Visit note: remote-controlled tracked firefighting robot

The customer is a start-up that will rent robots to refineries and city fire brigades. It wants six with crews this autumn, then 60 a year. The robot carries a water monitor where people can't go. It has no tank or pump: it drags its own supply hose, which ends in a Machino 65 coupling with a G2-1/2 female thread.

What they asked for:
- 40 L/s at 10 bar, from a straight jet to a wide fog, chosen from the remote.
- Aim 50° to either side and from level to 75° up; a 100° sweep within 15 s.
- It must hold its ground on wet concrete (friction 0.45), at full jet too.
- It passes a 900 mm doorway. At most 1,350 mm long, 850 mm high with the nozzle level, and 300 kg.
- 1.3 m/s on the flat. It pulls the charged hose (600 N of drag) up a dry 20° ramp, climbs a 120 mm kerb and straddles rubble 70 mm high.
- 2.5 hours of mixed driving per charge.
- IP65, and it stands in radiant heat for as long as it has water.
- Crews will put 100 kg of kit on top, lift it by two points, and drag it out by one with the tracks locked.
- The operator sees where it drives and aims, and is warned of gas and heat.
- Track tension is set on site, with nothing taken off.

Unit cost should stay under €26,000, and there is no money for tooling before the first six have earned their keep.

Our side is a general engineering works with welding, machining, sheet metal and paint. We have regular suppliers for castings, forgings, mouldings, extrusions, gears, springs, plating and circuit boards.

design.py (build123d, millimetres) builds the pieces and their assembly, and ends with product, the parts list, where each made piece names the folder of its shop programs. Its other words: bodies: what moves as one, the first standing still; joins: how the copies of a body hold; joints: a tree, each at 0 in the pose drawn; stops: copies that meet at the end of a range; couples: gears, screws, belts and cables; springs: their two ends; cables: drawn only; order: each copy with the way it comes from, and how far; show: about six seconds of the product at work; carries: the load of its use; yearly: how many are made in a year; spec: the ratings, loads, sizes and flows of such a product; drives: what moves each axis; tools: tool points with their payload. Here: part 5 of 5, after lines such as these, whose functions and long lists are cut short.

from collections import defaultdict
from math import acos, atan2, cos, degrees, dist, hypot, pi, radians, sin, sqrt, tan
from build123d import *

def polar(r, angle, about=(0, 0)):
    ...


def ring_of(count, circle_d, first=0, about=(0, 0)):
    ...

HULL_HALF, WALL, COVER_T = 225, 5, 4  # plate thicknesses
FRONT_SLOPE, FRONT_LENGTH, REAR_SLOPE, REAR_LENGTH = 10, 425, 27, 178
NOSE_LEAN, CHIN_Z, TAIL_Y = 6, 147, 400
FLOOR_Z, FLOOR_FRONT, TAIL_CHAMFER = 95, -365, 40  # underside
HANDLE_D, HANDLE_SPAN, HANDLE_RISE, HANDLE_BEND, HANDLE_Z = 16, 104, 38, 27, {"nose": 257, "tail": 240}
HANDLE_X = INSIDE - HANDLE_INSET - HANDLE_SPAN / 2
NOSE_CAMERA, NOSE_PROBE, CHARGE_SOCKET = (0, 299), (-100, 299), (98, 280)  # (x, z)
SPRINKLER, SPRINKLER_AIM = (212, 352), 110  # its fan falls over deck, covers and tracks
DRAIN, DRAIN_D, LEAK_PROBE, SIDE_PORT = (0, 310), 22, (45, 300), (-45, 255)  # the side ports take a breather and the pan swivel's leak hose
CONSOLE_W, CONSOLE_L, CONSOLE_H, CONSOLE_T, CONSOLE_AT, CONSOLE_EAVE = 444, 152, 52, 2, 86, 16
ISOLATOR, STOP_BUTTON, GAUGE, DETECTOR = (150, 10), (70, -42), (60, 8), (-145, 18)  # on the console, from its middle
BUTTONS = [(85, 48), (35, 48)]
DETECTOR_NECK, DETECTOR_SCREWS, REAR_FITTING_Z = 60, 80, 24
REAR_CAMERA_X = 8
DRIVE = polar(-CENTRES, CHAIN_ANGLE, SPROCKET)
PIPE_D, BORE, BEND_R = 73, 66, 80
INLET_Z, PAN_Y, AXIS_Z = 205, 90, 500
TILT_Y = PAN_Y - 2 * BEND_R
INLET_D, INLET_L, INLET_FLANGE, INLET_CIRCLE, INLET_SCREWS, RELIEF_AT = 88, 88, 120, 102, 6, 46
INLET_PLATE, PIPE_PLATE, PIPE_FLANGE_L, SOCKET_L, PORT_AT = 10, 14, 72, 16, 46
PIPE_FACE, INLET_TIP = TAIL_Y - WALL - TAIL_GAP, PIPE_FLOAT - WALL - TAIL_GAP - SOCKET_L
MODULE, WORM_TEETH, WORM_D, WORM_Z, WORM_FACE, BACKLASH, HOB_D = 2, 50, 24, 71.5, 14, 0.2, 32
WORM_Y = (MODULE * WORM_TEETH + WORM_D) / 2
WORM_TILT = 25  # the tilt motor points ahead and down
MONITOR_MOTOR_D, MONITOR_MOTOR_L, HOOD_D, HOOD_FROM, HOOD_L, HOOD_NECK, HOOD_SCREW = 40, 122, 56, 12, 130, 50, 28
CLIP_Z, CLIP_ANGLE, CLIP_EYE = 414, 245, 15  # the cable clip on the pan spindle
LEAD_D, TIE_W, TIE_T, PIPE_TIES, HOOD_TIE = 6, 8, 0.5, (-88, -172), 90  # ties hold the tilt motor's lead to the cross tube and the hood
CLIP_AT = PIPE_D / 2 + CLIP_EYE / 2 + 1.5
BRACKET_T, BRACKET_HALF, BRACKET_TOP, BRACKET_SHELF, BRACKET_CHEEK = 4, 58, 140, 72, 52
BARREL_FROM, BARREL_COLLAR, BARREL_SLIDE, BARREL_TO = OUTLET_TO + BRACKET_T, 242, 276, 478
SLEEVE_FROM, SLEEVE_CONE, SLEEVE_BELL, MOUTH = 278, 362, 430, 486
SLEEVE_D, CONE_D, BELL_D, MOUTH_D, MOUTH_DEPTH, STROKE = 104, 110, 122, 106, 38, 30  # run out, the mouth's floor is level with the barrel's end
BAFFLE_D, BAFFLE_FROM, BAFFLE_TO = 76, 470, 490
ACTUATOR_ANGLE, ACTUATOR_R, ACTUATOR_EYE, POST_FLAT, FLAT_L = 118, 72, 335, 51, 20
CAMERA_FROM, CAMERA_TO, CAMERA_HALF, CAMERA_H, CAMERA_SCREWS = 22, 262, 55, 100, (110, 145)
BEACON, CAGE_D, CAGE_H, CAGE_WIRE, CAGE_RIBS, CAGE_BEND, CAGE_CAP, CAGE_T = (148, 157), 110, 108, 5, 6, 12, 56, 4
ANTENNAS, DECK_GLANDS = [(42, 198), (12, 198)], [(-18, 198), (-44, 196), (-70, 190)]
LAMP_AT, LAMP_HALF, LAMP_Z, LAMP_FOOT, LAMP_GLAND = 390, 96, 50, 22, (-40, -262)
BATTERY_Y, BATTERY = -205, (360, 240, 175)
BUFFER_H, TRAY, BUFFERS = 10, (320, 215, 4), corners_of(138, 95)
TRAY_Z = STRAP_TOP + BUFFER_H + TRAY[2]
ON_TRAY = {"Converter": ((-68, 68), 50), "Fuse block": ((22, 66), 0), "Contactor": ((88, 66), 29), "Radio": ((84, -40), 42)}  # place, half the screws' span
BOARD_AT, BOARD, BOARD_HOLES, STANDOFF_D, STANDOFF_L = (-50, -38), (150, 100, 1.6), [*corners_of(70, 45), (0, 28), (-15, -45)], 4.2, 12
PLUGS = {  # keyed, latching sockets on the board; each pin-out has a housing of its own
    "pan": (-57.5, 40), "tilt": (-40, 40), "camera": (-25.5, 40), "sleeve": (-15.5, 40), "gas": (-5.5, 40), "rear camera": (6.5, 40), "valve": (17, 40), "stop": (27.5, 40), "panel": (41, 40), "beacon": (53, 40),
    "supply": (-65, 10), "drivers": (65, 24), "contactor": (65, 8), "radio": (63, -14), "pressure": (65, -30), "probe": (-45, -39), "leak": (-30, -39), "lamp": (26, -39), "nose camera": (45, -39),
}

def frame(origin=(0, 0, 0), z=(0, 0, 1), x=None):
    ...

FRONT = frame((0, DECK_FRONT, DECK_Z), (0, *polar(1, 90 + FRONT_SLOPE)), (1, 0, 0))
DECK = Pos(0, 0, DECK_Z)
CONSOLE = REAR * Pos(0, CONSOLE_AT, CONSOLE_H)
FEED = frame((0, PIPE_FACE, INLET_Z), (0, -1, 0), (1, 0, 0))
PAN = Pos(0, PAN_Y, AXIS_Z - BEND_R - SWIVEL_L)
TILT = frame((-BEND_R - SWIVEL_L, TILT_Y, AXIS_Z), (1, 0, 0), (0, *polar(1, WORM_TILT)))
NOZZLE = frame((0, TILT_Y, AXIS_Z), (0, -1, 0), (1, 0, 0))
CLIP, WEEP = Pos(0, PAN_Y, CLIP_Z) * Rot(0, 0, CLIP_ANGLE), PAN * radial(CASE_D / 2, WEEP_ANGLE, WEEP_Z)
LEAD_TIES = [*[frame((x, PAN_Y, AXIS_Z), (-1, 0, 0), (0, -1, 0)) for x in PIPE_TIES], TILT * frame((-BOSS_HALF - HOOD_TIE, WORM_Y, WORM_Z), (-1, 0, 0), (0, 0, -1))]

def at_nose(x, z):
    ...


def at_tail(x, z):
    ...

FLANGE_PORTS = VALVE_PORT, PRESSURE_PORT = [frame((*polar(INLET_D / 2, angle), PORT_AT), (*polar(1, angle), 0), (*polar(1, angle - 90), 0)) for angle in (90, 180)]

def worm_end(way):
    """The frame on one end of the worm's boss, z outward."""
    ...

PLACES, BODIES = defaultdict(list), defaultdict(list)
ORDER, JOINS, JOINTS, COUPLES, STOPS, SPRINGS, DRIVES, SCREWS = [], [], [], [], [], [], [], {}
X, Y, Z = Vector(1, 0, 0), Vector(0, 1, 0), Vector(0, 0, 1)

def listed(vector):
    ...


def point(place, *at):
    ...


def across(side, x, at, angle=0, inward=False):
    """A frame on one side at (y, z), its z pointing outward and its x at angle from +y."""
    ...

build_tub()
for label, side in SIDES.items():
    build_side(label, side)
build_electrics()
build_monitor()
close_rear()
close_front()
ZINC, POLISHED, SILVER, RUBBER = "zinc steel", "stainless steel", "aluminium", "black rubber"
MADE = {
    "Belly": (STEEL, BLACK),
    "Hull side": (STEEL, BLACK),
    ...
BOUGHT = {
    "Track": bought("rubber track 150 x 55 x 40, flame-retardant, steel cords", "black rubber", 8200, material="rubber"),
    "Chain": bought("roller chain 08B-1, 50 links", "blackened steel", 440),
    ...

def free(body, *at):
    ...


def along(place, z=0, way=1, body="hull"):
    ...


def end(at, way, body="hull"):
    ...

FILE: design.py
def cable(d, *stations, finish=RUBBER):
    """A bare point lies on the hull; where no direction is given, the cable runs fair between its neighbours."""
    stations = [free("hull", *s) if isinstance(s, tuple) else s for s in stations]
    spots = [Vector(*s[1]) for s in stations]
    ways = [s[2] or listed(((spots[k + 1] - spots[k]).normalized() + (spots[k] - spots[k - 1]).normalized()).normalized()) for k, s in enumerate(stations)]
    return {"d": d, "finish": finish, "through": [[s[0], s[1], way] for s, way in zip(stations, ways)]}


def on_tray(name, x, y, z):
    (u, v), _ = ON_TRAY[name]
    return u + x, BATTERY_Y + v + y, TRAY_Z + z


def plug(name, way=1):
    return along(Pos(0, BATTERY_Y, TRAY_Z) * Pos(*BOARD_AT, STANDOFF_L - TRAY[2] + BOARD[2]) * Pos(*PLUGS[name]), 0, way)


def loom(name, x, z):
    """From a socket in the board's rear row, over the converter and past the pan gear."""
    start = plug(name)
    return [start, end((start[1][0], -172, 338), Y), ((start[1][0] + x) / 2, -50, z + 3), (x, PAN_Y - 40, z), (x, PAN_Y + 40, z)]


def through(place, body="hull", way=1):
    return [along(place, z, way, body) for z in (-10, 24)[::way]]


def behind(at, depth, way=1):
    return along(CONSOLE * Pos(*at), -depth, way)


DECK_WAYS = [through(DECK * Pos(*p)) for p in DECK_GLANDS]
HOOD_END = TILT * worm_end(-1) * Pos(0, 0, HOOD_L)
PLUS = "red rubber"
VALVE = Pos(0, PIPE_FACE - PORT_AT, INLET_Z + INLET_D / 2)


def pan_loop(name, x, gland, low):
    """Under the pan motor and out of the deck; a low loop, which the waterway sweeps over, takes up the pan and ends in the clip. It is too short to leave the deck."""
    (u, v), (out, up) = DECK_GLANDS[gland], ring_of(3, LEAD_D + 1.2, 210)[gland]
    eye, z = CLIP * frame((CLIP_AT + out, 0, up), Y), CLIP_Z + up
    return [*loom(name, x, 324), ((x + u) / 2 - 8, v - 14, low), *DECK_WAYS[gland], end((u - 17, v - 13, 444), (-4, -3, 0)), (-95 - 10 * gland, 146, z + 7), free("pan", -94 - 8 * gland, 78 - 4 * gland, z), free("pan", -58, 58 - 1.3 * out, z),
            *[along(eye, s, body="pan") for s in (-8, 8)]]


def to_head(gland):
    """From the clip up past the tilt axis."""
    return [free("pan", 24 - 7 * gland, 22 - 3 * gland, CLIP_Z + 3), free("pan", 43 - 7 * gland, -35, 448), free("pan", 40 + 6 * gland, TILT_Y + 12 - 14 * gland, AXIS_Z)]


def to_hood():
    """From the clip up the pipe, tied twice to the cross tube, over the tilt swivel's neck, tied to the hood, and back into its gland."""
    ties = [along(tie * Pos((d + LEAD_D) / 2, 0), z, body="pan") for tie, d in zip(LEAD_TIES, (PIPE_D, PIPE_D, HOOD_D)) for z in (-TIE_W, TIE_W)]
    turn = [along(HOOD_END * frame((0, y, z), (0, *way)), body="pan") for y, z, way in ((42, 48, (0, 1)), (20, 72, (-1, 0)))]
    return [free("pan", 14, 36, 440), free("pan", 4, 42, 482), free("pan", -40, 49, AXIS_Z), *ties[:4], free("pan", -207, 22, 514), along(TILT * frame((*polar((PIPE_D + LEAD_D) / 2, 90 - WORM_TILT), 3), (*polar(1, 180 - WORM_TILT), 0)), body="pan"),
            free("pan", -203, -145, 530), *ties[4:], *turn, *through(HOOD_END, "pan", -1)]


# 48 V, 150 A fuse: battery > fuse block > contactor, on 25 mm2 > both servo drivers (96 A rated, limited to 144 A), on 16 mm2; the minus leads meet on the fuse block's stud.
#   The pack has a fuse of its own behind its socket. Each driver feeds its track motor (phases 3 x 10 mm2, spring brake) and reads its encoder.
# 48 V, 20 A fuse: charging socket > fuse block.
# 48 V, 10 A fuse: fuse block > main switch > converter and battery gauge. Battery and converter share their minus.
# 24 V, 15 A from the converter to the control board: three H-bridges limited to 2.9 A (pan and tilt motors) and 1.9 A (sleeve actuator), the contactor coil, and, each on a resettable fuse,
#   the lamp (2 A), beacon and sprinkler valve (0.5 A), gas detector with its head, heat probe, pressure transmitter, leak probe and button lamps (0.2 A). Water on the leak probe shuts the valve and calls the operator.
# 12 V, 2 A on the board: three cameras, each on its fuse; their pictures pass through the board to the radio. 5 V, 1 A: monitor encoders, each on its fuse, with RS-422 pairs.
# 12 V, 2 A: radio. 3.3 V, 0.5 A: controller, inclinometer and CAN. These two stand behind a diode and a reservoir, and ride through a short on any other lead; every input bears 24 V.
# The stop button's first contact feeds the contactor coil and the H-bridges, so it cuts every drive and the track brakes close; its second is read
#   by the controller, as are both push buttons. CAN and enable run from the board to the left driver and on to the right one.
CABLES = [
    cable(9, end((163, -69, 261), Y), (120, -30, 280), (52, -55, 305), end(on_tray("Fuse block", 6, 25, 14), -Y), finish=PLUS),
    cable(9, end((173, -69, 261), Y), (125, -14, 280), (40, -44, 305), end(on_tray("Fuse block", -6, 25, 14), -Y)),
    cable(9, end(on_tray("Fuse block", 0, -16, 26), Z), end(on_tray("Fuse block", 9, -15, 47), X + Z), end(on_tray("Fuse block", 30, -13, 56), X), end(on_tray("Contactor", -4, -11, 54), X), finish=PLUS),
    *[c for side in (1, -1) for c in (
        cable(8, end(on_tray("Contactor", 4 * side, 14, 54), Y), (40 + 90 * side, -60, 352), (side * 175, -10, 340), end((side * 197, 52, 325), Y), finish=PLUS),
        cable(8, end(on_tray("Fuse block", 6 * side, 17, 26), Z), (22 + 30 * side, -90, 361), (side * 160, -25, 322), end((side * 197, 52, 300), Y)),
        cable(12, end((side * 182, 80, 300), -side * X), end((side * 112, 54, DRIVE[1] + 63), -Z), finish="orange rubber"),
        cable(6, end((side * 182, 130, 282), -side * X), (side * 150, 70, 268), (side * 140, 0, 256), end((side * 112, -41, DRIVE[1] + 40), -Z)))],
    cable(7, end(on_tray("Fuse block", 14, 14, 12), X + Y), (62, -90, 320), (140, 0, 318), (140, 200, 310), (110, 320, 285), along(at_tail(*CHARGE_SOCKET), -30)),
    cable(5, end(on_tray("Fuse block", 7, 0, 26), Z), (48, -112, 350), (150, 20, 330), (156, 220, 325), (156, 305, 325), behind((ISOLATOR[0] + 4, ISOLATOR[1]), 40), finish=PLUS),
    cable(6, behind((ISOLATOR[0] - 4, ISOLATOR[1]), 40, -1), (146, 305, 322), (148, 220, 316), (130, 20, 312), (0, -40, 316), end(on_tray("Converter", 0, 34, 14), -Y)),
    cable(4, end(on_tray("Fuse block", -14, 2, 16), -X), end(on_tray("Converter", 43, 0, 16), -X)),
    cable(3, behind((ISOLATOR[0], ISOLATOR[1] - 6), 40, -1), along(CONSOLE * frame(((ISOLATOR[0] + GAUGE[0]) / 2, GAUGE[1] - 6, -66), -X)), behind((GAUGE[0], GAUGE[1] - 6), 30), finish=PLUS),
    cable(4, *[along(CONSOLE * frame((DETECTOR[0], y, -REAR_FITTING_Z), Y)) for y in (DETECTOR[1] + DETECTOR_NECK / 2, CONSOLE_L / 2 - 18)]),
    cable(6, end(on_tray("Converter", -43, -10, 14), -X), (-138, -180, 322), (-128, -215, 337), plug("supply", -1)),
    cable(4, plug("contactor"), (40, -215, 332), (75, -190, 315), end(on_tray("Contactor", 0, -22, 16), Y)),
    cable(6, plug("radio"), end((40, -257, 346), X), end(on_tray("Radio", -14, -12, 22), -Z)),
    cable(5, plug("drivers"), (35, -195, 345), (50, -100, 358), (152, 30, 346), (156, 84, 336), end((182, 110, 330), X)),
    cable(5, end((182, 160, 300), -X), (90, 190, 285), (-90, 190, 285), end((-182, 160, 300), -X)),
    *[cable(3, end(on_tray("Radio", 16 + 10 * k, 32, 10), Y), (128 + 6 * k, -170, 312), (126 + 6 * k, 90, 338), (x + 35, y - 5, 342), along(DECK * Pos(x, y), -14)) for k, (x, y) in enumerate(ANTENNAS)],
    cable(4, plug("probe"), (-97, -305, 330), (-100, -360, 310), along(at_nose(*NOSE_PROBE), -30)),
    cable(4, plug("nose camera"), (-4, -305, 330), (0, -360, 310), along(at_nose(*NOSE_CAMERA), -30)),
    cable(6, plug("lamp"), (-10, -318, 322), (40, -345, 290), (55, -385, 210), (0, -385, 150), (-55, -380, 205), (-48, -342, 285), end((-40, -300, 318), Y), *through(FRONT * Pos(*LAMP_GLAND)),  # its loop hangs ahead of the battery
          (-35, -310, 402), (-20, -350, 386), along(FRONT * Pos(0, -LAMP_AT, LAMP_Z) * Rot(-FRONT_SLOPE, 0, 0) * frame((0, 29, 0), -Y))),
    cable(3, plug("leak"), (-85, -310, 328), (-190, -300, 310), (-203, -200, 270), (-198, -70, 170), (-185, -20, 116), end((-120, 20, 103), (2, 1, 0)), end((38, 170, 103), (1, 4, 0)), end((LEAK_PROBE[0], LEAK_PROBE[1] - 14, FLOOR_Z + WALL + 5), Y)),
    cable(6, *loom("pan", -150, 318)[:-1], (-162, 120, 312), end((-165, PAN_Y + WORM_Y, PAN.position.Z + WORM_Z - MONITOR_MOTOR_D / 2), Z)),
    cable(LEAD_D, *pan_loop("tilt", -114, 2, 328), *to_hood()),
    cable(LEAD_D, *pan_loop("camera", -100, 1, 328), *to_head(1), free("tilt", 30, -96, 570), along(NOZZLE * frame((22, BRACKET_TOP, CAMERA_FROM + 30), Y), body="tilt")),
    cable(LEAD_D, *pan_loop("sleeve", -88, 0, 320), *to_head(0), free("tilt", 12, -72, 560), free("tilt", -56, -140, 584), free("tilt", -76, -215, 602),
          free("tilt", -60, -268, 618), along(NOZZLE * Rot(0, 0, ACTUATOR_ANGLE) * frame((ACTUATOR_R + 15, 0, BARREL_FROM + 62), -X), body="tilt")),
    cable(5, *loom("gas", -126, 320), (-134, 200, 318), (-145, 300, 315), behind(DETECTOR, 36)),
    cable(4, plug("pressure"), (2, -258, 336), (-4, -190, 350), (-70, -70, 364), (-128, 5, 344), (-138, 50, 330), (-141, 130, 326), (-125, 235, 280), (-146, 322, 240), end((-140, PIPE_FACE - PORT_AT, INLET_Z + 12), X - Z), along(FEED * PRESSURE_PORT, 62, -1)),
    cable(4, *loom("rear camera", 78, 328), (40, 280, 335), along(CONSOLE * frame((REAR_CAMERA_X, CONSOLE_L / 2, -REAR_FITTING_Z), Y), -75), along(CONSOLE * frame((REAR_CAMERA_X, CONSOLE_L / 2, -REAR_FITTING_Z), Y), -30)),
    cable(4, *loom("valve", 86, 320), (50, 290, 325), (10, 332, 325), along(VALVE, 50, -1)),
    cable(6, *loom("stop", 95, 330), (72, 240, 335), behind(STOP_BUTTON, 42)),
    cable(5, *loom("panel", 104, 324), (70, 295, 325), behind(GAUGE, 30)),

    *[cable(3, behind((GAUGE[0] + 5 * k, GAUGE[1]), 30, -1), along(CONSOLE * frame(((GAUGE[0] + x) / 2, (GAUGE[1] + y) / 2, -47), (x - GAUGE[0], y - GAUGE[1], 0))), behind((x, y), 30)) for k, (x, y) in zip((1, -1), BUTTONS)],
    cable(5, *loom("beacon", 113, 332)[:-1], (140, 130, 345), along(DECK * Pos(*BEACON), -20), along(DECK * Pos(*BEACON))),
    *[cable(10, along(VALVE * frame((0, 0, 14), side * X), 26), (side * 110, 325, 266), (side * 140, 275, 292), (side * 150, 226, 334), along(across(side, HULL_HALF, SPRINKLER), -22), finish="blue rubber")
      for side in (1, -1)],  # 16 bar hoses to the sprinklers, crimped onto the tails; the ferrules are left off
    cable(6, along(WEEP, 14), (-60, -8, 306), (-130, -38, 274), *through(across(-1, HULL_HALF, SIDE_PORT)), finish="blue rubber"),  # leads the pan swivel's leak water overboard
]

product = {
    "name": "Tracked firefighting robot",
    "yearly": 60,
    "pieces": {**{name: {"folder": name.lower().replace(" ", "_"), "material": material, "finish": finish} for name, (material, finish) in MADE.items()}, **BOUGHT},
    "bodies": dict(BODIES),
    "joins": JOINS,
    "joints": sorted(JOINTS, key=lambda joint: ["hull", "pan", "tilt"].index(joint["on"]) if joint["on"] in ("hull", "pan", "tilt") else 1),
    "stops": STOPS,
    "couples": COUPLES,
    "springs": SPRINGS,
    "drives": DRIVES,
    "tools": [{"on": "Baffle-1", "at": point(NOZZLE, 0, 0, MOUTH), "payload_kg": 1.6}],  # the water in the nozzle, taken at its mouth
    "cables": CABLES,
    "order": ORDER,
    "show": [
        {"move": {"left drive": 720, "right drive": 720}, "seconds": 2, "steady": True},
        {"light": True, "seconds": 0.5},
        {"move": {"tilt": 45, "pan": 35}, "seconds": 1.5},
        {"move": {"sleeve": STROKE}, "seconds": 0.8},
        {"move": {"pan": -35}, "seconds": 1.5},
    ],
    "carries": [{"on": ["Deck-1", "Front cover-1"], "newtons": 1000}],
    "spec": {
        "grams": 260000,
        "volts": 48,
        "watts": 4200,
        "ip": 65,
        "run_hours": 2.5,
        "mates": [["Inlet-1", "G2-1/2"]],
        "flows": [{"of": "water", "bar": 10, "in": [0, TAIL_Y + INLET_L + 125, INLET_Z], "out": point(NOZZLE, 0, -(BAFFLE_D + MOUTH_D) / 4, MOUTH - 5)}],
        "loads": [{"on": "Barrel-1", "newtons": 1800, "way": [0, 1, 0], "at": point(NOZZLE, 0, 0, BARREL_TO)},  # the jet's recoil at 40 l/s, at whatever tilt the interlock allows it
                  *[{"on": "Handle-1", "newtons": newtons, "way": way, "at": point(at_nose(HANDLE_X, HANDLE_Z["nose"]), 0, 0, HANDLE_RISE)}
                    for newtons, way in ((1900, [0, -1, 0]), (1835, [0, 0, 1]))],  # dragged on locked tracks; hung from two handles with 100 kg on top
                  *[{"in": piece, "bar": 10} for piece in ("Feed tube-1", "Cross tube-1", "Barrel-1")]],
    },
}
